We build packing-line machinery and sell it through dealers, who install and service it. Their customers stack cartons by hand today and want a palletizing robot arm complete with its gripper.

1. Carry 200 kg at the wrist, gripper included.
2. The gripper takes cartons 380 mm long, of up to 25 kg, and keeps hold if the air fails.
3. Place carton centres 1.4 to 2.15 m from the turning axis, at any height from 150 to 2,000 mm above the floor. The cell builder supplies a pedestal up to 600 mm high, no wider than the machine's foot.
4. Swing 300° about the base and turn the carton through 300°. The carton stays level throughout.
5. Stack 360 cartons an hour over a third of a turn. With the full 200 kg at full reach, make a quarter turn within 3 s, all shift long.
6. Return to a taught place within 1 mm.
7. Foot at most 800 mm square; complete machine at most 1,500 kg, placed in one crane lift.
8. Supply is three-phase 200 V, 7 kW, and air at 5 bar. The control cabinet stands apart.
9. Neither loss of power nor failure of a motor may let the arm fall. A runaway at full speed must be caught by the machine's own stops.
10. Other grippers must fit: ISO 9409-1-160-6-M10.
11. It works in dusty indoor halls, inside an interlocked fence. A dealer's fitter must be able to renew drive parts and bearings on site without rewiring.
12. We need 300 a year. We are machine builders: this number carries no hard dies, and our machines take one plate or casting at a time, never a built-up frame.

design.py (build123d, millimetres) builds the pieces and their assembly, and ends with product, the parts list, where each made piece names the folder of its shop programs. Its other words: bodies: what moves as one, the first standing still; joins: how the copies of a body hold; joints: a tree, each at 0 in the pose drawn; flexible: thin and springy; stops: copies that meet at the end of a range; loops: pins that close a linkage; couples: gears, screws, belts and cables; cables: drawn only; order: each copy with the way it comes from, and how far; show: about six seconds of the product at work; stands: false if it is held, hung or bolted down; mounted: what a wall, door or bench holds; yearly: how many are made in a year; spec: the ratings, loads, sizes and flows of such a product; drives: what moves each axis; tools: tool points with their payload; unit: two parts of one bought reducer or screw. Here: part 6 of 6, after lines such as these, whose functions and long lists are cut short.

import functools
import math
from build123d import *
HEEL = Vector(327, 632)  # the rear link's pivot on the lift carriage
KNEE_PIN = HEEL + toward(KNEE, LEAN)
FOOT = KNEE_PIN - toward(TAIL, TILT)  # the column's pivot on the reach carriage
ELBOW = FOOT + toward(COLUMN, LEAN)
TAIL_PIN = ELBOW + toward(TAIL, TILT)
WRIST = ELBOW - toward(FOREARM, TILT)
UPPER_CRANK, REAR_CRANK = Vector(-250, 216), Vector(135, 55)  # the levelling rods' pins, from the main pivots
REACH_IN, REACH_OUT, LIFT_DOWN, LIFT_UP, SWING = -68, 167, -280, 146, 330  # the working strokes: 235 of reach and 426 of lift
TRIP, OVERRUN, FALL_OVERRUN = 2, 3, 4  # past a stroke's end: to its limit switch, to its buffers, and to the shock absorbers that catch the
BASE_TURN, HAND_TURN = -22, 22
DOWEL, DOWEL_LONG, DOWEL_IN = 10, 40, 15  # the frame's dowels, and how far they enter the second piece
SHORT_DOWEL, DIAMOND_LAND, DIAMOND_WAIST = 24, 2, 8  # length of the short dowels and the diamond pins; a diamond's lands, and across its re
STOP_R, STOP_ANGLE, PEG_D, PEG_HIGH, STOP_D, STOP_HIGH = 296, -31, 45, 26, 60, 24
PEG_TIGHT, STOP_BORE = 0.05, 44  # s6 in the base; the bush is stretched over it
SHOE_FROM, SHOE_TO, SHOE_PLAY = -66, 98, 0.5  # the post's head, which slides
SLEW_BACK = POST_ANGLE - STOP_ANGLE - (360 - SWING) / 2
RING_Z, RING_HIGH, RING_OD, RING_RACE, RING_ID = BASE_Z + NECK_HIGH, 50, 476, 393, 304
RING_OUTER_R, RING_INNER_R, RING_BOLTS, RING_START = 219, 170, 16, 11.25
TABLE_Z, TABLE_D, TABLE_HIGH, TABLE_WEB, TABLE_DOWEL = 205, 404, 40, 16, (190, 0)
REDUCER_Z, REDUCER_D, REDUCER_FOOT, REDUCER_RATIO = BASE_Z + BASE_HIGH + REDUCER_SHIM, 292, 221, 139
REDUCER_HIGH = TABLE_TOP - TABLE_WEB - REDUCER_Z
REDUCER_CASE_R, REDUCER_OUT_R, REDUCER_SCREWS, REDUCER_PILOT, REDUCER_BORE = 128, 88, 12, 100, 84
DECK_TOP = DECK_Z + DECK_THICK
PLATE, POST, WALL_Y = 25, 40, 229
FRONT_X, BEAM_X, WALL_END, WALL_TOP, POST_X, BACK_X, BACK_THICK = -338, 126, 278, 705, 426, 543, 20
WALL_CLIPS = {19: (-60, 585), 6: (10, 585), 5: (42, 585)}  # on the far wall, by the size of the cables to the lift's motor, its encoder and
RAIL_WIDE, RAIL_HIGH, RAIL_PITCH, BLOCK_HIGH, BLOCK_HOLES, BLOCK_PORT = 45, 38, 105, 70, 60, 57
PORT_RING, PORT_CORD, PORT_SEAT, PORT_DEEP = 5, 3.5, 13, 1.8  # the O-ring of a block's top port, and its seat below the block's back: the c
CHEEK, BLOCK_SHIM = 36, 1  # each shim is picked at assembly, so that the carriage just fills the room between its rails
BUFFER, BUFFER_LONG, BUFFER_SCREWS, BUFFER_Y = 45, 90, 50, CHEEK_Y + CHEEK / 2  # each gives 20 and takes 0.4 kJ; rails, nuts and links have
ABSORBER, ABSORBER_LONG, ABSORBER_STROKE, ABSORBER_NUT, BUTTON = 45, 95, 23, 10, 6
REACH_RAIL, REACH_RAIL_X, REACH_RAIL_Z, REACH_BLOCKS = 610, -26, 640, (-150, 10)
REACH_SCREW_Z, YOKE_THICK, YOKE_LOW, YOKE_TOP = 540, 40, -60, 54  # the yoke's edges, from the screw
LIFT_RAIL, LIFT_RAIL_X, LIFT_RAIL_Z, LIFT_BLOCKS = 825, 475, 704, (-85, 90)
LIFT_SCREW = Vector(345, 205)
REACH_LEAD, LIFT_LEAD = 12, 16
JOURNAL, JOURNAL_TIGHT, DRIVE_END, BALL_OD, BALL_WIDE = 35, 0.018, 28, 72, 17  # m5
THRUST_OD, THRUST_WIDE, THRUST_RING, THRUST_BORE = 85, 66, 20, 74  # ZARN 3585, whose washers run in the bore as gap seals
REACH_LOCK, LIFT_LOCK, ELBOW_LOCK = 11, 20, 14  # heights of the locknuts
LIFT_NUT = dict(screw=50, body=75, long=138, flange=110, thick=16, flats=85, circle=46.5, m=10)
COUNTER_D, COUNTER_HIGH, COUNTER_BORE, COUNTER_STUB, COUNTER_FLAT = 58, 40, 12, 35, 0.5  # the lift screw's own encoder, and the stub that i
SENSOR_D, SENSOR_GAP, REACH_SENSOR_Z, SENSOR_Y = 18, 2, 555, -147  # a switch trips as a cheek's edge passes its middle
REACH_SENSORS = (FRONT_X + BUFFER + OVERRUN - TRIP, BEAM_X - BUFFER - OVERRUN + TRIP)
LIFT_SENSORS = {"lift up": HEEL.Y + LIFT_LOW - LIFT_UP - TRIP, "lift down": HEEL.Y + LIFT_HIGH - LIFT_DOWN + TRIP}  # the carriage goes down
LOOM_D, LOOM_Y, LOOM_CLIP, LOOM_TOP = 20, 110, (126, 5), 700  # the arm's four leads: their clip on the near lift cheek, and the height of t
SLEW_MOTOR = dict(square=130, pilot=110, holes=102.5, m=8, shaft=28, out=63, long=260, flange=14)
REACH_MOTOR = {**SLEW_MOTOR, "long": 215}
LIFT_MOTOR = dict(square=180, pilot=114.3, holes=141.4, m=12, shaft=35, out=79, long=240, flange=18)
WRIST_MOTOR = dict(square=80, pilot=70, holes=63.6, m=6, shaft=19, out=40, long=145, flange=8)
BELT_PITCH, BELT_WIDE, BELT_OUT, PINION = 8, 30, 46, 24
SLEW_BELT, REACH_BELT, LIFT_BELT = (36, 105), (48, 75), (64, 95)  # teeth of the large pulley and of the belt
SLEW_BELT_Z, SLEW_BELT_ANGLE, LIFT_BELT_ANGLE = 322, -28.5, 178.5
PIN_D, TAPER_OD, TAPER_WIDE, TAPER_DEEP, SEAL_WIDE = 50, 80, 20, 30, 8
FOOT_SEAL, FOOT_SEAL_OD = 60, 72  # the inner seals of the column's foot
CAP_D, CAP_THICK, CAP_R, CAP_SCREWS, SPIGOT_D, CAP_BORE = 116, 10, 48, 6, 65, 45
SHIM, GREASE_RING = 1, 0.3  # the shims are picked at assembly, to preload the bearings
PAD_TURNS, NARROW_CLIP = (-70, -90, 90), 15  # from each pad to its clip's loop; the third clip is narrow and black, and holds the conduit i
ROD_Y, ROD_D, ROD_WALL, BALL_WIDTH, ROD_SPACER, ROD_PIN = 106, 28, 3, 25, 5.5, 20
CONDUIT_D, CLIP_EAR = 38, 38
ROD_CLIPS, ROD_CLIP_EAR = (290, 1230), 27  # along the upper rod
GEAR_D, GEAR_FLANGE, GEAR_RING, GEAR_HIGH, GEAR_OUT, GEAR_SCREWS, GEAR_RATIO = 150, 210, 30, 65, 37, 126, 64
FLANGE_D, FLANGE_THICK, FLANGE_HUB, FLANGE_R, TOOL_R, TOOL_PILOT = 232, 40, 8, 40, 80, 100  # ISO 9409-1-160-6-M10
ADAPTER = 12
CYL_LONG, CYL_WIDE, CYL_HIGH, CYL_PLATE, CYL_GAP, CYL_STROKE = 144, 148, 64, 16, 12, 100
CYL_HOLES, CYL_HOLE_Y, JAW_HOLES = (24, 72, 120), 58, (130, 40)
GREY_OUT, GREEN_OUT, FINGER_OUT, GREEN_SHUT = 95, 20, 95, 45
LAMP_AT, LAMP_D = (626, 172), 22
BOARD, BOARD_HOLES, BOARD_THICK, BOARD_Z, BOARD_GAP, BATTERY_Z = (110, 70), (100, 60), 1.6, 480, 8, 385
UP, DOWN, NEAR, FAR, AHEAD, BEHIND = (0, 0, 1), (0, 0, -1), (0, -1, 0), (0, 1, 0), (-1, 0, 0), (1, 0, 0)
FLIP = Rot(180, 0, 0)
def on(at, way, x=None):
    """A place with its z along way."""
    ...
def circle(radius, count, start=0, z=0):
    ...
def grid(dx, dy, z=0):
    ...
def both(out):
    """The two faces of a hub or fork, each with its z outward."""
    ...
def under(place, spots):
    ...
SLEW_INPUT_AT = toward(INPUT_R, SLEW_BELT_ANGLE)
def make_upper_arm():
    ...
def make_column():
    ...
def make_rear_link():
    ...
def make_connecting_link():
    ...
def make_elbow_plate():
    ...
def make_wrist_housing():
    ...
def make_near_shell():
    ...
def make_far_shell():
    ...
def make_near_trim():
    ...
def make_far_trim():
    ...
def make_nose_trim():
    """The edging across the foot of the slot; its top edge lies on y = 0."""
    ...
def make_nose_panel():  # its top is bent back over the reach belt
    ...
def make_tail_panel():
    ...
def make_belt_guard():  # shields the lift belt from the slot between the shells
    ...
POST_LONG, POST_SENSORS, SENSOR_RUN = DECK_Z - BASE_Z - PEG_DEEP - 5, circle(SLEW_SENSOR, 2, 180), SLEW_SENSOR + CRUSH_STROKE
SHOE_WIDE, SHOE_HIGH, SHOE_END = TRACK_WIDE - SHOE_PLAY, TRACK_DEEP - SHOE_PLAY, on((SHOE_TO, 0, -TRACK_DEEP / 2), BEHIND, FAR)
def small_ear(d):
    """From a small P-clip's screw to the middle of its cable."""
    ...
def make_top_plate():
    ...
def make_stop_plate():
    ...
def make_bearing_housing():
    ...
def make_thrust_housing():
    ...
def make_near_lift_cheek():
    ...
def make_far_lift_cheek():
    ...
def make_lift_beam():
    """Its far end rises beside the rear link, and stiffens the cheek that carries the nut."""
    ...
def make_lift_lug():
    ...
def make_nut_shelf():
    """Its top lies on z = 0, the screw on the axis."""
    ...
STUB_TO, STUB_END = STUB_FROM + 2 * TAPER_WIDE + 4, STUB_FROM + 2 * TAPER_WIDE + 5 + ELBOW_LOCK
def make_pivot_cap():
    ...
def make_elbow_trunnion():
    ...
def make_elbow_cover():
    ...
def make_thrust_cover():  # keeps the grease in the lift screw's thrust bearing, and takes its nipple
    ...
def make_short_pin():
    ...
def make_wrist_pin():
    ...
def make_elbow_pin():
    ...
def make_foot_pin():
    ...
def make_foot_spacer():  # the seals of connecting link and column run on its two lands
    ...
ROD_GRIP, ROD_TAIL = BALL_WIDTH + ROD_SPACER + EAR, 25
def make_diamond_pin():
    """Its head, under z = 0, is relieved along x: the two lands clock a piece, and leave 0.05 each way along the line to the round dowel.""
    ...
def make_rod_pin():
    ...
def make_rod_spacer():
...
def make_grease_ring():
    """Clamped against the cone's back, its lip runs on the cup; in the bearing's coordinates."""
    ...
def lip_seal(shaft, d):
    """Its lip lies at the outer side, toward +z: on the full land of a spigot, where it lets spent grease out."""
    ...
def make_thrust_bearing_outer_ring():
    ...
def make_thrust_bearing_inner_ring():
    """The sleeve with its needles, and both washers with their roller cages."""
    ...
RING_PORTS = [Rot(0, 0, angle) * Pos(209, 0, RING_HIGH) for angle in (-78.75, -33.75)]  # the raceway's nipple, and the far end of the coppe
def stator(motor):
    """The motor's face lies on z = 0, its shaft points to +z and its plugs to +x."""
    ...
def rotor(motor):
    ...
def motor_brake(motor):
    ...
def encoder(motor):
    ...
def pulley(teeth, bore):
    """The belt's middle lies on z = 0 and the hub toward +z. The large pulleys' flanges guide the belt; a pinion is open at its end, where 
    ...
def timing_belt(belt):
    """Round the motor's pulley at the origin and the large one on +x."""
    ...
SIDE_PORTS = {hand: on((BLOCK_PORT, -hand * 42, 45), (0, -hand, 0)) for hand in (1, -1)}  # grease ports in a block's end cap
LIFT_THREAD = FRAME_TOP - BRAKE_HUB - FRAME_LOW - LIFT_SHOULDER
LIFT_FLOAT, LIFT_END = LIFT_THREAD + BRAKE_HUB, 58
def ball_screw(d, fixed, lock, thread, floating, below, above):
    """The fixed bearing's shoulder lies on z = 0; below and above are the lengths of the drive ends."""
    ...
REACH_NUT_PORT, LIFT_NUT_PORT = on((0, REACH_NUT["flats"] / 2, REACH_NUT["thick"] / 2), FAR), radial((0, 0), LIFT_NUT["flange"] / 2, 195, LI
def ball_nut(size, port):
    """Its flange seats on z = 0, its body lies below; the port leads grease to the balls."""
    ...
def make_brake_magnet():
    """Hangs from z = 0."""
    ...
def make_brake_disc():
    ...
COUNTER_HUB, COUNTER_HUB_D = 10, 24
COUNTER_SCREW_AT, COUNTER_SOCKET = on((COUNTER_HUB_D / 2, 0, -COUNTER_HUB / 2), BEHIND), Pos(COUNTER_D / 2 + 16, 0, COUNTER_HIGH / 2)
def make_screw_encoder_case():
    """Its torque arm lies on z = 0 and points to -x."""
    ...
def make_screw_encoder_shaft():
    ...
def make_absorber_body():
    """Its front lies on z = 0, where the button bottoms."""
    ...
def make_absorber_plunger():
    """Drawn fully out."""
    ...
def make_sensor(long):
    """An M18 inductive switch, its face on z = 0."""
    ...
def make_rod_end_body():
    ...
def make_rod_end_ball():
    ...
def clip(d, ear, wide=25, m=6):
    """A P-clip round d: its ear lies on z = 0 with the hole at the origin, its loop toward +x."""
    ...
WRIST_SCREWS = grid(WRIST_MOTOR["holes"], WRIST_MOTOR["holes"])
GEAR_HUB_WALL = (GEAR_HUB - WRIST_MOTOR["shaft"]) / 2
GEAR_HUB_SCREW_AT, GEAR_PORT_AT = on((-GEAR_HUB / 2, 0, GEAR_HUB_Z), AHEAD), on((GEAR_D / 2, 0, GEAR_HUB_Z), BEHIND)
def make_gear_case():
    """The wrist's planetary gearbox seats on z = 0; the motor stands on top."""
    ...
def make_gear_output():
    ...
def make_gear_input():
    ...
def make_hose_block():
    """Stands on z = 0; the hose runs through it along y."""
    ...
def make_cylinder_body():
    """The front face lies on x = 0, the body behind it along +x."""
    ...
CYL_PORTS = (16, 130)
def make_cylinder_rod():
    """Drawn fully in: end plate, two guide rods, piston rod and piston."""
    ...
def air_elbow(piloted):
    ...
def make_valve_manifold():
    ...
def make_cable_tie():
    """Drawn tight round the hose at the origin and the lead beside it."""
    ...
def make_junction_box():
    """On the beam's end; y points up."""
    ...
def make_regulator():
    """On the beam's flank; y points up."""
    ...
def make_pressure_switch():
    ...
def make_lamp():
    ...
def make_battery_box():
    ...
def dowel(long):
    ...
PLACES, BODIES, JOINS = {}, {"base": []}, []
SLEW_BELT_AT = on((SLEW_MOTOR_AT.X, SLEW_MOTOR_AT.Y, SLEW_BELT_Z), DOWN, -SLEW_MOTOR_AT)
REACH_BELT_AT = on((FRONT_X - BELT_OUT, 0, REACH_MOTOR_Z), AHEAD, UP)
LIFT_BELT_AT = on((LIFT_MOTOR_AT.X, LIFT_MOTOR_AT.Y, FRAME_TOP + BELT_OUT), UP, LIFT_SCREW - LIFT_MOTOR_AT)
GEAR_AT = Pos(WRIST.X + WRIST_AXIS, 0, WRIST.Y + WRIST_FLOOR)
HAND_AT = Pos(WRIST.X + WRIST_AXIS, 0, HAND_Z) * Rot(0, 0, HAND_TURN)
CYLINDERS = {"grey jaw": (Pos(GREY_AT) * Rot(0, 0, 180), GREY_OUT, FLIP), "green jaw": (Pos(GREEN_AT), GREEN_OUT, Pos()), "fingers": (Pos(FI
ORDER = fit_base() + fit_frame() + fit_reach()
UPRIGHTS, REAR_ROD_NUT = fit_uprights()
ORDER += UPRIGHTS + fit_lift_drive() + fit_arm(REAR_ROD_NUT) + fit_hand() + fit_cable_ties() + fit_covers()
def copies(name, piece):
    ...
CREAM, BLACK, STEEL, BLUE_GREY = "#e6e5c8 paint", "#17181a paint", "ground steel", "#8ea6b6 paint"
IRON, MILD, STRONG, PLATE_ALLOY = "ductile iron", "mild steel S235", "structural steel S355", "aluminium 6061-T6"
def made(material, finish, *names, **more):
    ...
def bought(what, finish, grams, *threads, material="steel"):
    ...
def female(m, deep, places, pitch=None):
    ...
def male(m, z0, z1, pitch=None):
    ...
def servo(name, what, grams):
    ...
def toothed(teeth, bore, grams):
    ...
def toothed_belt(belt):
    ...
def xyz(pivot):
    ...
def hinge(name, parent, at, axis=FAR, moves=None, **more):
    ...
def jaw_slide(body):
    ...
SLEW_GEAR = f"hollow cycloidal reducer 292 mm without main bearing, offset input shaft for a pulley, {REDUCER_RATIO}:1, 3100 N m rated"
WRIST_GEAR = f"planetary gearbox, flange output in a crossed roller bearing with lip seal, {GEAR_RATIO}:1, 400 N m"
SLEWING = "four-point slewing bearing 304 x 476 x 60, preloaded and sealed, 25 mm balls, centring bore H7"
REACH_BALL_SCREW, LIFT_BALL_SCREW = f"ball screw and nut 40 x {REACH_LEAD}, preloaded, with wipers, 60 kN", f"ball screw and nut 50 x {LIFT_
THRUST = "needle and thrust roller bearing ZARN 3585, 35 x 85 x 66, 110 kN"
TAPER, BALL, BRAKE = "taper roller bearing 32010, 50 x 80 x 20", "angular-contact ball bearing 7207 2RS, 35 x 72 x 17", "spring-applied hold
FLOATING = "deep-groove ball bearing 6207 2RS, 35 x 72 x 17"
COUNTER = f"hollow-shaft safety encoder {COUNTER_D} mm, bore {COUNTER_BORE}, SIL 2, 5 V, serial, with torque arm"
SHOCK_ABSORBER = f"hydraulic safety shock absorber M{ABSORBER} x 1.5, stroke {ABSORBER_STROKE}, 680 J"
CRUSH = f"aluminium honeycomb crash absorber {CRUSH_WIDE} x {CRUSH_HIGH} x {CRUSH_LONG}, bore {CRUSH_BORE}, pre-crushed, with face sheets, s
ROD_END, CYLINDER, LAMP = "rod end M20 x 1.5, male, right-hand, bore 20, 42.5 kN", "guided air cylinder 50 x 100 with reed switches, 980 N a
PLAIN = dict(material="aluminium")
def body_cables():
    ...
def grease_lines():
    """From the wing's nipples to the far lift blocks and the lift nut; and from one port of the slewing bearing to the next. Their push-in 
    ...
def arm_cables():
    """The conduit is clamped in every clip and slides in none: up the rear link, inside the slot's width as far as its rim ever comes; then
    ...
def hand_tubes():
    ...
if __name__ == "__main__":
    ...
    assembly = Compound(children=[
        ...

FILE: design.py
        *copies("Bearing housing", make_bearing_housing()),  # Bearing housing
        *copies("Bearing shim", ring(56, BALL_OD - 0.2, SHIM)),  # Bearing shim
        *copies("Housing screw", screw("Housing screw")),  # Housing screw
        *copies("Reach motor stator", stator(REACH_MOTOR)),  # Reach motor stator
        *copies("Reach motor rotor", rotor(REACH_MOTOR)),  # Reach motor rotor
        *copies("Reach motor brake", motor_brake(REACH_MOTOR)),  # Reach motor brake
        *copies("Reach motor encoder", encoder(REACH_MOTOR)),  # Reach motor encoder
        *copies("Reach pulley", pulley(REACH_BELT[0], DRIVE_END)),  # Reach pulley
        *copies("Reach belt", timing_belt(REACH_BELT)),  # Reach belt
        *copies("Rod pin", make_rod_pin()),  # Rod pin
        *copies("Rod spacer", make_rod_spacer()),  # Rod spacer
        *copies("Lock nut M16", lock_nut(16)),  # Lock nut M16
        *copies("Rear rod tube", make_rear_rod_tube()),  # Rear rod tube
        *copies("Rod socket", make_rod_socket()),  # Rod socket
        *copies("Rod end", make_rod_end_body()),  # Rod end
        *copies("Rod end ball", make_rod_end_ball()),  # Rod end ball
        *copies("Jam nut", nut(20, 10)),  # Jam nut
        *copies("Lift beam", make_lift_beam()),  # Lift beam
        *copies("Nut shelf", make_nut_shelf()),  # Nut shelf
        *copies("Near lift cheek", make_near_lift_cheek()),  # Near lift cheek
        *copies("Far lift cheek", make_far_lift_cheek()),  # Far lift cheek
        *copies("Cheek screw", screw("Cheek screw")),  # Cheek screw
        *copies("Dowel", dowel(SHORT_DOWEL)),  # Dowel
        *copies("Diamond pin", make_diamond_pin()),  # Diamond pin
        *copies("Lift lug", make_lift_lug()),  # Lift lug
        *copies("Connecting link", make_connecting_link()),  # Connecting link
        *copies("Column", make_column()),  # Column
        *copies("Rear link", make_rear_link()),  # Rear link
        *copies("Pivot seal", lip_seal(SPIGOT_D, TAPER_OD)),  # Pivot seal
        *copies("Pivot bearing cup", make_taper_cup()),  # Pivot bearing cup
        *copies("Pivot bearing cone", make_taper_cone()),  # Pivot bearing cone
        *copies("Short pin", make_short_pin()),  # Short pin
        *copies("Pivot cap", make_pivot_cap()),  # Pivot cap
        *copies("Shim", ring(PIN_D + 0.1, 62, SHIM)),  # Shim
        *copies("Cap screw", screw("Cap screw")),  # Cap screw
        *copies("Foot spacer", make_foot_spacer()),  # Foot spacer
        *copies("Foot seal", lip_seal(FOOT_SEAL, FOOT_SEAL_OD)),  # Foot seal
        *copies("Lug screw", screw("Lug screw")),  # Lug screw
        *copies("Thrust bearing outer ring", make_thrust_bearing_outer_ring()),  # Thrust bearing outer ring
        *copies("Thrust bearing inner ring", make_thrust_bearing_inner_ring()),  # Thrust bearing inner ring
        *copies("Thrust housing", make_thrust_housing()),  # Thrust housing
        *copies("Thrust screw", screw("Thrust screw")),  # Thrust screw
        *copies("Thrust cover", make_thrust_cover()),  # Thrust cover
        *copies("Foot pin", make_foot_pin()),  # Foot pin
        *copies("Lift screw", ball_screw(LIFT_NUT["screw"], THRUST_WIDE, LIFT_LOCK, LIFT_THREAD, LIFT_FLOAT, 0, LIFT_END)),  # Lift screw
        *copies("Lift nut", ball_nut(LIFT_NUT, LIFT_NUT_PORT)),  # Lift nut
        *copies("Lift screw locknut", locknut(JOURNAL, 58, LIFT_LOCK)),  # Lift screw locknut
        *copies("Lift nut screw", screw("Lift nut screw")),  # Lift nut screw
        *copies("Lift brake disc", make_brake_disc()),  # Lift brake disc
        *copies("Top plate", make_top_plate()),  # Top plate
        *copies("Stop plate", make_stop_plate()),  # Stop plate
        *copies("Shock absorber body", make_absorber_body()),  # Shock absorber body
        *copies("Shock absorber plunger", make_absorber_plunger()),  # Shock absorber plunger
        *copies("Shock absorber nut", locknut(ABSORBER, 57, ABSORBER_NUT)),  # Shock absorber nut
        *copies("Post head screw", screw("Post head screw")),  # Post head screw
        *copies("Lift brake magnet", make_brake_magnet()),  # Lift brake magnet
        *copies("Brake screw", screw("Brake screw")),  # Brake screw
        *copies("Lift motor stator", stator(LIFT_MOTOR)),  # Lift motor stator
        *copies("Lift motor rotor", rotor(LIFT_MOTOR)),  # Lift motor rotor
        *copies("Lift motor brake", motor_brake(LIFT_MOTOR)),  # Lift motor brake
        *copies("Lift motor encoder", encoder(LIFT_MOTOR)),  # Lift motor encoder
        *copies("Large pinion", pulley(PINION, LIFT_MOTOR["shaft"])),  # Large pinion
        *copies("Lift motor screw", screw("Lift motor screw")),  # Lift motor screw
        *copies("Washer M12", ring(*WASHERS[12])),  # Washer M12
        *copies("Lock nut M12", lock_nut(12)),  # Lock nut M12
        *copies("Lift pulley", pulley(LIFT_BELT[0], DRIVE_END)),  # Lift pulley
        *copies("Lift belt", timing_belt(LIFT_BELT)),  # Lift belt
        *copies("Screw encoder case", make_screw_encoder_case()),  # Screw encoder case
        *copies("Screw encoder shaft", make_screw_encoder_shaft()),  # Screw encoder shaft
        *copies("Encoder set screw", screw("Encoder set screw")),  # Encoder set screw
        *copies("Belt guard", make_belt_guard()),  # Belt guard
        *copies("Guard screw", screw("Guard screw")),  # Guard screw
        *copies("Upper arm", make_upper_arm()),  # Upper arm
        *copies("Elbow pin", make_elbow_pin()),  # Elbow pin
        *copies("Elbow trunnion", make_elbow_trunnion()),  # Elbow trunnion
        *copies("Wrist gear case", make_gear_case()),  # Wrist gear case
        *copies("Wrist gear output", make_gear_output()),  # Wrist gear output
        *copies("Wrist gear input", make_gear_input()),  # Wrist gear input
        *copies("Wrist motor stator", stator(WRIST_MOTOR)),  # Wrist motor stator
        *copies("Wrist motor rotor", rotor(WRIST_MOTOR)),  # Wrist motor rotor
        *copies("Wrist motor brake", motor_brake(WRIST_MOTOR)),  # Wrist motor brake
        *copies("Wrist motor encoder", encoder(WRIST_MOTOR)),  # Wrist motor encoder
        *copies("Wrist motor screw", screw("Wrist motor screw")),  # Wrist motor screw
        *copies("Wrist housing", make_wrist_housing()),  # Wrist housing
        *copies("Gear screw", screw("Gear screw")),  # Gear screw
        *copies("Hose block", make_hose_block()),  # Hose block
        *copies("Hose block screw", screw("Hose block screw")),  # Hose block screw
        *copies("Wrist pin", make_wrist_pin()),  # Wrist pin
        *copies("Rod clip", clip(ROD_D, ROD_CLIP_EAR)),  # Rod clip
        *copies("Upper rod tube", make_upper_rod_tube()),  # Upper rod tube
        *copies("Conduit strap", make_conduit_strap()),  # Conduit strap
        *copies("Conduit clip", clip(CONDUIT_D, CLIP_EAR)),  # Conduit clip
        *copies("Strap screw", screw("Strap screw")),  # Strap screw
        *copies("Narrow conduit clip", clip(CONDUIT_D, small_ear(CONDUIT_D), NARROW_CLIP)),  # Narrow conduit clip
        *copies("Clip screw", screw("Clip screw")),  # Clip screw
        *copies("Lock nut M6", lock_nut(6)),  # Lock nut M6
        *copies("Elbow plate", make_elbow_plate()),  # Elbow plate
        *copies("Grease ring", make_grease_ring()),  # Grease ring
        *copies("Elbow locknut", locknut(PIN_D, 70, ELBOW_LOCK)),  # Elbow locknut
        *copies("Elbow cover", make_elbow_cover()),  # Elbow cover
        *copies("Conduit bracket", make_conduit_bracket()),  # Conduit bracket
        *copies("Bracket screw", screw("Bracket screw")),  # Bracket screw
        *copies("Tool flange", make_tool_flange()),  # Tool flange
        *copies("Flange screw", screw("Flange screw")),  # Flange screw
        *copies("Hand adapter", make_hand_adapter()),  # Hand adapter
        *copies("Beam", make_beam()),  # Beam
        *copies("Beam screw", screw("Beam screw")),  # Beam screw
        *copies("Valve manifold", make_valve_manifold()),  # Valve manifold
        *copies("Fitting screw", screw("Fitting screw")),  # Fitting screw
        *copies("Hand junction box", make_junction_box()),  # Hand junction box
        *copies("Regulator", make_regulator()),  # Regulator
        *copies("Pressure switch", make_pressure_switch()),  # Pressure switch
        *copies("Cylinder body", make_cylinder_body()),  # Cylinder body
        *copies("Cylinder rod", make_cylinder_rod()),  # Cylinder rod
        *copies("Speed controller", air_elbow(False)),  # Speed controller
        *copies("Check valve", air_elbow(True)),  # Check valve
        *copies("Grey plate", make_grey_plate()),  # Grey plate
        *copies("Jaw screw", screw("Jaw screw")),  # Jaw screw
        *copies("Near grey hanger", make_near_grey_hanger()),  # Near grey hanger
        *copies("Far grey hanger", make_far_grey_hanger()),  # Far grey hanger
        *copies("Cylinder screw", screw("Cylinder screw")),  # Cylinder screw
        *copies("Hanger screw", screw("Hanger screw")),  # Hanger screw
        *copies("Green plate", make_green_plate()),  # Green plate
        *copies("Green pad", make_green_pad()),  # Green pad
        *copies("Cylinder carrier", make_cylinder_carrier()),  # Cylinder carrier
        *copies("Finger plate", make_finger_plate()),  # Finger plate
        *copies("Finger", make_finger()),  # Finger
        *copies("Finger screw", screw("Finger screw")),  # Finger screw
        *copies("Carrier screw", screw("Carrier screw")),  # Carrier screw
        *copies("Near green hanger", make_near_green_hanger()),  # Near green hanger
        *copies("Far green hanger", make_far_green_hanger()),  # Far green hanger
        *copies("Adapter screw", screw("Adapter screw")),  # Adapter screw
        *copies("Reach limit switch", make_sensor(95)),  # Reach limit switch
        *copies("Lift limit switch", make_sensor(45)),  # Lift limit switch
        *copies("Switch nut", nut(SENSOR_D, 4, 24)),  # Switch nut
        *copies("Cable clip 20", clip(20, small_ear(20), 12, 5)),  # Cable clip 20
        *copies("Cable clip 19", clip(19, small_ear(19), 12, 5)),  # Cable clip 19
        *copies("Cable clip screw", screw("Cable clip screw")),  # Cable clip screw
        *copies("Cable clip 6", clip(6, small_ear(6), 12, 5)),  # Cable clip 6
        *copies("Cable clip 5", clip(5, small_ear(5), 12, 5)),  # Cable clip 5
        *copies("Board standoff", standoff(3, 5.5, BOARD_GAP)),  # Board standoff
        *copies("Junction board", make_junction_board()),  # Junction board
        *copies("Board screw", screw("Board screw")),  # Board screw
        *copies("Battery box", make_battery_box()),  # Battery box
        *copies("Battery screw", screw("Battery screw")),  # Battery screw
        *copies("Standoff 75", standoff(8, 15, 75)),  # Standoff 75
        *copies("Nose panel", make_nose_panel()),  # Nose panel
        *copies("Nose trim", make_nose_trim()),  # Nose trim
        *copies("Tail panel", make_tail_panel()),  # Tail panel
        *copies("Panel screw", screw("Panel screw")),  # Panel screw
        *copies("Standoff 90", standoff(8, 15, 90)),  # Standoff 90
        *copies("Standoff 65", standoff(8, 15, 65)),  # Standoff 65
        *copies("Standoff 40", standoff(8, 15, 40)),  # Standoff 40
        *copies("Standoff 30", standoff(8, 15, 30)),  # Standoff 30
        *copies("Near shell", make_near_shell()),  # Near shell
        *copies("Near trim", make_near_trim()),  # Near trim
        *copies("Lamp", make_lamp()),  # Lamp
        *copies("Cable tie", make_cable_tie()),  # Cable tie
        *copies("Lamp nut", nut(LAMP_D, 5, 27)),  # Lamp nut
        *copies("Shell screw", screw("Shell screw")),  # Shell screw
        *copies("Far shell", make_far_shell()),  # Far shell
        *copies("Far trim", make_far_trim()),  # Far trim
    ])

product = {
    "name": "Four-axis pantograph palletizing robot with carton clamp",
    "yearly": 300,
    "pieces": {
        **made(MILD, BLACK, "Sole bar", "Sole plate"),
        **made(IRON, CREAM, "Base"),
        **made(IRON, CREAM, "Upper arm", "Column", "Rear link", "Connecting link", "Elbow plate", "Wrist housing"),
        **made(MILD, CREAM, "Turntable", "Pivot cap", "Elbow cover", "Thrust cover", "Upper rod tube", "Rear rod tube", "Nose panel", "Tail panel"),
        **made(MILD, CREAM, "Rod socket", threads=female(20, 38, [FLIP], 1.5)),
        **made(MILD, "#55524a paint", "Deck", "Near wall", "Near post", "Far post", "Tie bar", "Front plate", "Top plate", "Stop plate", "Slew motor plate", "Belt guard"),
        **made(STRONG, "#55524a paint", "Cross beam"),
        **made(STRONG, CREAM, "Stop post", threads=female(SENSOR_D, SHOE_HIGH, under(Pos(0, 0, -SHOE_PLAY), POST_SENSORS), 1)),
        **made("alloy steel 42CrMo4", "blackened steel", "Stop peg"),
        **made(MILD, "zinc steel", "Cable mast", "Mast arm", "Jack block"),
        **made("ABS", "black plastic", "Cable pan"),
        **made("stainless steel 304", "stainless steel", "Block shim"),
        **made(MILD, "#55524a paint", "Far wall", threads=female(SENSOR_D, PLATE, [Pos(x, REACH_SENSOR_Z) for x in REACH_SENSORS], 1)),

        **made(MILD, "#55524a paint", "Back plate", threads=female(SENSOR_D, BACK_THICK, [Pos(SENSOR_Y, z, BACK_THICK) for z in LIFT_SENSORS.values()], 1)),
        **made(MILD, "#2d4f8e paint", "Near reach cheek", "Far reach cheek", "Reach yoke", "Near lift cheek", "Far lift cheek", "Lift beam", "Lift lug", "Nut shelf"),
        **made("steel C45", "blackened steel", "Motor pillar", "Bearing housing", "Thrust housing", "Foot spacer", "Rod spacer"),
        **made("alloy steel 42CrMo4", STEEL, "Short pin", "Wrist pin", "Elbow pin", "Foot pin"),
        **made("alloy steel 42CrMo4", "blackened steel", "Elbow trunnion", threads=male(PIN_D, STUB_TO + 1, STUB_END, 1.5)),
        **made("alloy steel 42CrMo4", "blackened steel", "Rod pin", threads=male(16, 1 - ROD_GRIP, -ROD_GRIP - ROD_TAIL)),
        **made("ABS", "#e6e5c8 plastic", "Near shell", "Far shell", inside="#2a2417 plastic"),
        **made("rubber EPDM", "black rubber", "Near trim", "Far trim"),
        **made("rubber NBR", "#17474b rubber", "Green pad"),
        **made("stainless steel 304", "stainless steel", "Conduit strap"),
        **made(MILD, CREAM, "Conduit bracket"),
        **made("stainless spring steel 301", "stainless steel", "Finger"),
        **made(PLATE_ALLOY, "anodised aluminium", "Tool flange", "Hand adapter", "Cylinder carrier", "Grey plate", "Green plate", "Finger plate"),
        **made(PLATE_ALLOY, "#d63a36 paint", "Beam"),
        **made(MILD, BLUE_GREY, "Near grey hanger", "Far grey hanger", "Near green hanger", "Far green hanger"),
        **made("FR4", "green plastic", "Junction board"),
        **made(MILD, "zinc steel", "Guide tube", "Guide flange"),
        **made("stainless steel 304", "stainless steel", "Reducer shim"),
        **made("rubber EPDM", "black rubber", "Nose trim"),
        **made("alloy steel 42CrMo4", STEEL, "Diamond pin"),
        **made(MILD, CREAM, "Stop housing"),
        **made(STRONG, "zinc steel", "Pressure plate"),
        # Screws of class 10.9 go in with medium thread locker; those that bear on the shells are only nipped up.
        **{name: {"bought": f"{standard} M{m}x{long}", **({"finish": CREAM} if name in ("Base bolt", "Ring bolt", "Cap screw") else {})} for name, (standard, m, long) in SCREWS.items()},
        **{f"Washer M{m}": {"bought": f"ISO7089 M{m}"} for m in WASHERS},
        **{f"Lock nut M{m}": {"bought": f"ISO7040 M{m}", **({"finish": CREAM} if m == 16 else {})} for m in LOCK_NUTS},
        "Jam nut": {"bought": "ISO4035 M20x1.5", "finish": CREAM}, "Jack nut": {"bought": "ISO4035 M8"}, "Dowel": {"bought": f"ISO2338 {DOWEL}x{SHORT_DOWEL}"}, "Frame dowel": {"bought": f"ISO2338 {DOWEL}x{DOWEL_LONG}"},
        "Grease nipple": bought("cone-head grease nipple M6, DIN 71412", "zinc steel", 3.1, male(6, 0, -5.5)),
        "Slewing bearing outer ring": bought(SLEWING, CREAM, 17000, female(6, 7, RING_PORTS[:1])),
        "Slewing bearing inner ring": bought(SLEWING, STEEL, 19700, female(16, 36, circle(RING_INNER_R, RING_BOLTS, RING_START, TABLE_Z - RING_Z))),
        "Slew reducer case": bought(SLEW_GEAR, "blackened steel", 22000, female(12, 24, circle(REDUCER_CASE_R, REDUCER_SCREWS, 15, REDUCER_HIGH))),
        "Slew reducer output": bought(SLEW_GEAR, STEEL, 22000, female(12, 26, [at * FLIP for at in circle(REDUCER_OUT_R, REDUCER_SCREWS, 15)])),
        "Slew reducer input": bought(SLEW_GEAR, STEEL, 700),
        **servo("Slew", "AC servo motor 200 V 4 kW, 12.6 N m, 3000 to 4500 rpm, with 24 V brake and absolute encoder", 16000),
        **servo("Reach", "AC servo motor 200 V 3 kW, 9.8 N m, 3000 to 4500 rpm, with 24 V brake and absolute encoder", 12500),
        **servo("Lift", "AC servo motor 200 V 5 kW, 31.8 N m, 1500 to 3000 rpm, with 24 V brake and absolute encoder", 24000),
        **servo("Wrist", "AC servo motor 200 V 750 W, 2.39 N m, 3000 to 6000 rpm, with 24 V brake and absolute encoder", 2900),
        "Small pinion": toothed(PINION, SLEW_MOTOR["shaft"], 620), "Large pinion": toothed(PINION, LIFT_MOTOR["shaft"], 540),
        "Slew pulley": toothed(SLEW_BELT[0], DRIVE_END, 1750), "Reach pulley": toothed(REACH_BELT[0], DRIVE_END, 3100), "Lift pulley": toothed(LIFT_BELT[0], DRIVE_END, 5600),
        "Slew belt": toothed_belt(SLEW_BELT), "Reach belt": toothed_belt(REACH_BELT), "Lift belt": toothed_belt(LIFT_BELT),
        "Reach rail": bought(f"profile rail 45, {REACH_RAIL} long", STEEL, 6000), "Lift rail": bought(f"profile rail 45, {LIFT_RAIL} long", STEEL, 8000),
        "Runner block": bought("linear guide runner block 45 with wipers, 77.6 kN", "grey steel", 2730, female(10, 17, grid(BLOCK_HOLES, BLOCK_HOLES, BLOCK_HIGH)), female(6, 7, SIDE_PORTS.values())),
        "Reach screw": bought(REACH_BALL_SCREW, "bright steel", 5000, male(JOURNAL, -2 * BALL_WIDE - REACH_LOCK - 1, -2 * BALL_WIDE, 1.5)), "Reach nut": bought(REACH_BALL_SCREW, "grey steel", 1800, female(6, 7, [REACH_NUT_PORT])),
        "Lift screw": bought(LIFT_BALL_SCREW, "bright steel", 12000, male(JOURNAL, -THRUST_WIDE - LIFT_LOCK - 1, -THRUST_WIDE, 1.5)), "Lift nut": bought(LIFT_BALL_SCREW, "grey steel", 3000, female(6, 7, [LIFT_NUT_PORT])),
        "Screw bearing outer ring": bought(BALL, STEEL, 140), "Screw bearing inner ring": bought(BALL, STEEL, 150),
        "Floating bearing outer ring": bought(FLOATING, STEEL, 140), "Floating bearing inner ring": bought(FLOATING, STEEL, 150),
        "Thrust bearing outer ring": bought(THRUST, STEEL, 630), "Thrust bearing inner ring": bought(THRUST, STEEL, 1020),
        "Reach screw locknut": bought("self-locking bearing nut M35 x 1.5, 52 x 11, nylon insert", "zinc steel", 80, female(JOURNAL, REACH_LOCK, [FLIP], 1.5)),
        "Lift screw locknut": bought("precision bearing nut M35 x 1.5, 58 x 20, with axial locking screws", "blackened steel", 250, female(JOURNAL, LIFT_LOCK, [FLIP], 1.5)),
        "Elbow locknut": bought("self-locking bearing nut M50 x 1.5, 70 x 14, nylon insert", "zinc steel", 170, female(PIN_D, ELBOW_LOCK, [FLIP], 1.5)),
        "Shim": bought("shim ring 50 x 62 x 1, steel, DIN 988", "bright steel", 8), "Grease ring": bought("sheet-steel grease ring for a 32010 bearing", "zinc steel", 9),
        "Bearing shim": bought("shim ring 56 x 72 x 1, steel, DIN 988, picked or ground to size", "bright steel", 12), "Port ring": {"bought": f"ORING {PORT_RING}x{PORT_CORD}"},
        "Circlip": {**bought("external circlip DIN 471 35 x 1.5", "blackened steel", 4, material="spring steel"), "flexible": True},
        "Lift brake magnet": bought(BRAKE, "zinc steel", 6500), "Lift brake disc": bought(BRAKE, "dark grey paint", 900),
        "Screw encoder case": bought(COUNTER, "anodised aluminium", 240, **PLAIN), "Screw encoder shaft": bought(COUNTER, STEEL, 70, female(4, (COUNTER_HUB_D - COUNTER_BORE) / 2, [COUNTER_SCREW_AT])),
        "Shock absorber body": bought(SHOCK_ABSORBER, "blackened steel", 1000, male(ABSORBER, 0, ABSORBER_LONG, 1.5)), "Shock absorber plunger": bought(SHOCK_ABSORBER, "chrome", 110),
        "Shock absorber nut": bought(f"slotted ring nut M{ABSORBER} x 1.5, 57 x {ABSORBER_NUT}", "blackened steel", 70, female(ABSORBER, ABSORBER_NUT, [FLIP], 1.5)),
        "Buffer": bought(f"urethane block buffer {BUFFER_LONG} x {CHEEK} x {BUFFER}, 95 Shore A, on a steel base", "#d9902b rubber", 330, material="rubber"),
        "Slew stop": bought(f"urethane bush {STOP_BORE} x {STOP_D} x {STOP_HIGH}, 95 Shore A", "black rubber", 35, material="rubber"),
        "Crush cartridge": bought(CRUSH, "aluminium", 195, **PLAIN),
        "Pivot bearing cup": bought(TAPER, STEEL, 130), "Pivot bearing cone": bought(TAPER, STEEL, 240),
        "Pivot seal": bought("rotary shaft seal 65 x 80 x 8, type A, nbr", "black rubber", 22, material="rubber NBR"),
        "Foot seal": bought("rotary shaft seal 60 x 72 x 8, type A, nbr", "black rubber", 17, material="rubber NBR"),
        "Rod end": bought(ROD_END, CREAM, 246.3, male(20, -78, -31, 1.5), material="zinc steel"), "Rod end ball": bought(ROD_END, "chrome", 93.7, material="bearing steel"),
        "Conduit clip": bought(f"P-clip {CONDUIT_D} x 25, zinc steel, lined", "zinc steel", 70), "Rod clip": bought("P-clip 28 x 25, zinc steel", "zinc steel", 50),
        "Narrow conduit clip": bought(f"P-clip {CONDUIT_D} x {NARROW_CLIP}, blackened steel, lined", "blackened steel", 30),
        **{f"Cable clip {d}": bought(f"P-clip {d} x 12, zinc steel, lined", "zinc steel", 8) for d in (*WALL_CLIPS, LOOM_D)},
        "Cable tie": bought("cable tie 200 x 4.8, black", "black plastic", 1, material="PA6"),
        "Earth terminal": bought("crimp ring terminal M6, 4-6 mm2", "#e0c020 plastic", 3, material="copper"),
        "Wrist gear case": bought(WRIST_GEAR, BLACK, 8000, female(6, 15, [Pos(0, 0, GEAR_HIGH) * at for at in WRIST_SCREWS])),
        "Wrist gear output": bought(WRIST_GEAR, "blackened steel", 5400, female(10, 22, [at * FLIP for at in circle(FLANGE_R, 8, 0, -GEAR_OUT)])),
        "Wrist gear input": bought(WRIST_GEAR, STEEL, 230, female(8, GEAR_HUB_WALL, [GEAR_HUB_SCREW_AT])),
        "Hose block": bought("hose clamp block 22 mm with gland", CREAM, 90, **PLAIN),
        "Cylinder body": bought(CYLINDER, "anodised aluminium", 2900, female(8, 16, [face * Pos(x, y) for face in both(CYL_HIGH / 2) for x in CYL_HOLES for y in (-CYL_HOLE_Y, CYL_HOLE_Y)]),
                                female(13.16, 6, [Pos(x, 0, CYL_HIGH / 2) for x in CYL_PORTS], 1.337), **PLAIN),
        "Cylinder rod": bought(CYLINDER, "chrome", 2600, female(8, CYL_PLATE, [on((-CYL_GAP - CYL_PLATE, 0, 0), AHEAD, FAR) * at for at in grid(*JAW_HOLES)])),
        "Speed controller": bought("one-way flow control elbow G1/4 for 8 mm tube", "nickel", 40, male(13.16, 0, -5, 1.337), material="brass"),
        "Check valve": bought("pilot-operated check valve with one-way flow control, elbow G1/4 for 8 mm tube", "nickel", 60, male(13.16, 0, -5, 1.337), material="brass"),
        "Valve manifold": bought("manifold with three two-coil 5/2 solenoid valves, 24 V 1 W, a sandwich regulator under one, and silencer", "#23272e paint", 1100, **PLAIN),
        "Hand junction box": bought("sensor and valve distributor box IP65 with conduit gland", "#cfd3dc paint", 220, **PLAIN),
        "Regulator": bought("air pressure regulator G1/4 with gauge and bracket", "#9fb0c4 paint", 420, **PLAIN),
        "Pressure switch": bought("air pressure switch 24 V, 0 to 10 bar", "white plastic", 90, material="plastic"),
        "Base connector": bought("heavy-duty modular connector: motor power 600 V 80 A, signals and 10 mm air", "grey paint", 450, **PLAIN),
        **{f"{axis} limit switch": bought("inductive proximity switch M18 x 95, 24 V, normally closed", "nickel", 110, male(SENSOR_D, 0, 95, 1), material="brass") for axis in ("Slew", "Reach")},
        "Lift limit switch": bought("inductive proximity switch M18 x 45, 24 V, normally closed", "nickel", 60, male(SENSOR_D, 0, 45, 1), material="brass"),
        "Switch nut": bought("thin nut M18 x 1, hexagon 24", "nickel", 8, female(SENSOR_D, 4, [FLIP], 1), material="brass"),
        "Battery box": bought("encoder battery holder with two 3.6 V primary lithium AA cells, each behind a blocking diode", "black plastic", 90, material="plastic"),
        "Board standoff": bought("hexagon standoff M3 x 8, male-female", "brass", 2, male(3, 0, -STUD[3]), female(3, STUD[3] + 1, [Pos(0, 0, BOARD_GAP)]), material="brass"),
        **{f"Standoff {long}": bought(f"hexagon standoff M8 x {long}, male-female", "zinc steel", 1.5 * long, male(8, 0, -STUD[8]), female(8, STUD[8] + 1, [Pos(0, 0, long)])) for long in STANDOFFS},
        "Lamp": bought(LAMP, "#dfe3dc plastic", 70, male(LAMP_D, 0, -24, 1), material="PC"),
        "Lamp nut": bought("panel nut M22 x 1", "nickel", 12, female(LAMP_D, 5, [FLIP], 1), material="brass"),
    },
    "bodies": BODIES,
    "joins": JOINS,
    # The whole lift stroke needs the robot on a pedestal: at its foot the hand hangs 600 below the sole.
    # KEEP_OUT is set in the safety unit: from lift 20 down to the stroke's foot this hand comes no nearer than reach -15, unless it is turned within 10 degrees of crosswise.
    # That leaves 60 to shells, nose, base and sole at every slew, turn and stroke of the jaws; the pedestal is no wider than the sole.
    # The slew's range is a safe limit in that unit too: past either end it cuts the motor's torque and drops the brake, whatever the drive makes of its switch.
    # On both slides it watches the speed near each end, and cuts the motor's torque before the stop is met.
    "joints": [
        hinge("slew", "base", (0, 0, TABLE_Z), UP, "body", range=[-SLEW_BACK, SWING - SLEW_BACK]),
        {"name": "reach", "type": "slide", "on": "body", "moves": "reach carriage", "at": [FOOT.X, 0, REACH_RAIL_Z], "axis": list(AHEAD), "range": [REACH_IN, REACH_OUT]},
        {"name": "lift", "type": "slide", "on": "body", "moves": "lift carriage", "at": [LIFT_RAIL_X, 0, HEEL.Y], "axis": list(DOWN), "range": [LIFT_DOWN, LIFT_UP]},
        hinge("column foot", "reach carriage", xyz(FOOT), moves="column"),
        hinge("elbow", "column", xyz(ELBOW), moves="arm"),
        hinge("heel", "lift carriage", xyz(HEEL), moves="rear link"),
        hinge("link foot", "reach carriage", xyz(FOOT), moves="connecting link"),
        hinge("plate pivot", "column", xyz(ELBOW), moves="elbow plate"),
        hinge("rear rod foot", "reach carriage", xyz(FOOT + REAR_CRANK), moves="rear rod"),
        hinge("wrist pivot", "arm", xyz(WRIST), moves="wrist"),
        hinge("upper rod top", "elbow plate", xyz(ELBOW + UPPER_CRANK), moves="upper rod"),
        hinge("wrist turn", "wrist", GEAR_AT.position, UP, "hand", range=[-SWING / 2 - HAND_TURN, SWING / 2 - HAND_TURN]),
        *[jaw_slide(body) for body in CYLINDERS],
        hinge("slew input", "body", (SLEW_INPUT_AT.X, SLEW_INPUT_AT.Y, SLEW_BELT_Z), UP), hinge("slew rotor", "body", SLEW_BELT_AT.position, UP),
        hinge("reach screw", "body", (FRONT_X, 0, REACH_SCREW_Z), BEHIND), hinge("reach rotor", "body", REACH_BELT_AT.position, BEHIND),
        hinge("lift screw", "body", (LIFT_SCREW.X, LIFT_SCREW.Y, DECK_TOP), UP), hinge("lift rotor", "body", LIFT_BELT_AT.position, UP),
        hinge("wrist rotor", "wrist", GEAR_AT.position, UP),
    ],
    "loops": [{"between": [a, b], "at": xyz(at), "axis": list(FAR)} for a, b, at in (
        ("connecting link", "rear link", KNEE_PIN), ("arm", "rear link", TAIL_PIN), ("rear rod", "elbow plate", ELBOW + REAR_CRANK), ("upper rod", "wrist", WRIST + UPPER_CRANK))],
    "couples": [  # the belts lie behind the shells, but an arm put down the open slot reaches them: the robot runs only inside an interlocked fence
        {"follows": "slew input", "drive": "slew", "ratio": REDUCER_RATIO, "between": ["Slew reducer input-1", "Slew reducer case-1"], "unit": True},
        {"follows": "slew rotor", "drive": "slew input", "between": ["Small pinion-1", "Slew pulley-1"], "belt": "Slew belt-1"},
        {"follows": "reach screw", "drive": "reach", "ratio": 360 / REACH_LEAD, "between": ["Reach screw-1", "Reach nut-1"], "unit": True},
        {"follows": "reach rotor", "drive": "reach screw", "between": ["Small pinion-2", "Reach pulley-1"], "belt": "Reach belt-1"},
        {"follows": "lift screw", "drive": "lift", "ratio": 360 / LIFT_LEAD, "between": ["Lift screw-1", "Lift nut-1"], "unit": True},
        {"follows": "lift rotor", "drive": "lift screw", "between": ["Large pinion-1", "Lift pulley-1"], "belt": "Lift belt-1"},
        {"follows": "wrist rotor", "drive": "wrist turn", "ratio": GEAR_RATIO, "between": ["Wrist gear input-1", "Wrist gear output-1"], "unit": True},
    ],
    "stops": [
        {"joint": "reach", "at": REACH_OUT + OVERRUN, "between": ["Near reach cheek-1", "Buffer-5"]}, {"joint": "reach", "at": REACH_IN - OVERRUN, "between": ["Near reach cheek-1", "Buffer-3"]},
        {"joint": "lift", "at": LIFT_UP + OVERRUN, "between": ["Far lift cheek-1", "Buffer-2"]}, {"joint": "lift", "at": LIFT_DOWN - FALL_OVERRUN, "between": ["Far lift cheek-1", "Shock absorber plunger-1"]},
        *[{"joint": body, "at": at, "between": [f"Cylinder rod-{k}", f"Cylinder body-{k}"]} for k, (body, (_, out, _)) in enumerate(CYLINDERS.items(), 1) for at in (-out, CYL_STROKE - out)],
    ],
    # Motor torque x belt x reducer at 80%, or x screw and wrist gear at 90%. Weight and payload ask at most 8.2 kN of reach and 23.8 kN of lift, in the lowest layer; at floor level 18 kN.
    # The speeds are top speeds, held for a second or two; at 23.8 kN the controller holds the lift to 200 mm/s, and it always keeps all drives together within 7 kW. With the whole 200 kg at full reach (1,800 kg m2) a quarter turn takes 1.4 s at peak torque, and 2.3 s all day long.
    "drives": [
        {"joint": "slew", "by": ["Slew motor stator-1", "Slew motor rotor-1"], "rated": 2090, "peak": 6280, "speed": 130, "brake": True},
        {"joint": "reach", "by": ["Reach motor stator-1", "Reach motor rotor-1"], "rated": 9200, "peak": 27700, "speed": 330, "brake": True},
        {"joint": "lift", "by": ["Lift motor stator-1", "Lift motor rotor-1"], "rated": 29900, "peak": 68500, "speed": 300, "brake": True},
        {"joint": "wrist turn", "by": ["Wrist motor stator-1", "Wrist motor rotor-1"], "rated": 135, "peak": 400, "speed": 330, "brake": True},
        *[{"joint": body, "by": [f"Cylinder body-{k}", f"Cylinder rod-{k}"], "rated": 820, "peak": 980, "speed": 300} for k, body in enumerate(CYLINDERS, 1)],
    ],
    # The 200 kg include the hand. This one is made for cartons 380 long, of up to 25 kg: the grey jaw runs to its end, the green one presses at 2.5 bar, and the fingers slide under.
    "tools": [{"on": "Tool flange-1", "at": list((HAND_AT * Pos(0, 0, ADAPTER)).position), "payload_kg": 200}],
    # The cabinet, left out, holds the breaker, four servo drives, the fused 24 V supply and the safety relay, whose stop buttons and fence gates cut the drives and drop the brakes.
    # Earth: a core in each motor's cable, and a 6 mm2 wire each from the connector to the base and to the deck, so that no bearing carries it. All that moves is cable for drag chains.
    # 200 V from the drives, each cable with its brake pair, 90 C: slew 4 x 6 mm2 (25 A, 75 A peak), reach 4 x 4 (18 A, 56 A), lift 4 x 10 (36 A, 84 A), wrist 4 x 0.75 (4.4 A, 17 A).
    # 24 V, 5 A, from the cabinet's brake output: four motor brakes. 24 V, 3 A, from its safety unit, switched on the DC side: the lift screw's brake, by a cable of its own, 2 x 1 mm2.
    # That unit compares the lift motor's encoder with the screw's. If they part by 1 mm of travel, as with a broken or stripped belt, or if either falls silent, it cuts the drives and drops this brake.
    # 24 V, 0.5 A, and 5 V, 1 A, by the trunk to the junction board: five encoders, six limit switches and the lamp. 3.6 V from the cells, fused at 100 mA, keeps the count.
    # Each switch has its own core to its drive's overtravel input, which brakes that way of travel and leaves the other free to jog off.
    # The conduit carries the wrist's power and encoder cables, air at 5 bar, and 24 V, 0.5 A, from the cabinet's I/O for six valve coils, six reed switches and the pressure switch.
    # Air goes on by the hose to the regulator, the valves and both ends of each cylinder; the valves keep their state without power, and the check valves the grip without air.
    # Inside conduit and hose no cable is drawn
    "cables": body_cables() + grease_lines() + arm_cables() + hand_tubes(),
    "order": ORDER,
    "show": [
        {"move": {"reach": 60, "lift": -130, "grey jaw": -GREY_OUT, "green jaw": -GREEN_OUT, "fingers": -FINGER_OUT, "wrist turn": -HAND_TURN}, "seconds": 1.2},
        {"move": {"grey jaw": CYL_STROKE - GREY_OUT, "green jaw": GREEN_SHUT - GREEN_OUT, "fingers": CYL_STROKE - FINGER_OUT}, "seconds": 0.5},
        {"move": {"lift": 110, "reach": 20}, "seconds": 1.1},
        {"move": {"slew": 120, "wrist turn": 90, "reach": 155}, "seconds": 1.8},
        {"move": {"lift": -40}, "seconds": 0.8},
        {"move": {"fingers": -FINGER_OUT}, "seconds": 0.4},  # the fingers leave first, while the plates still hold the carton
        {"move": {"grey jaw": -GREY_OUT, "green jaw": -GREEN_OUT}, "seconds": 0.4},
        {"move": {"slew": 0, "reach": 0, "lift": 0, "wrist turn": 0, "grey jaw": 0, "green jaw": 0, "fingers": 0}, "seconds": 1.6},
    ],
    # To be hoisted, the robot is posed as drawn and slewed square to its base; its centre of gravity is then 20 from the axis and 720 up. With the shells and their standoffs off,
    # four slings rise from the eyebolts in the base to a spreader frame 800 square above the arm, which hangs 1,500 or more below the hook.
    # One of them has no way up yet: its eyebolt lies under the deck and the slew stop's housing.
    "stands": False,
    "mounted": [f"Sole bar-{k}" for k in range(1, 5)],
    "spec": {"grams": 1320000, "volts": 200, "watts": 7000},
}
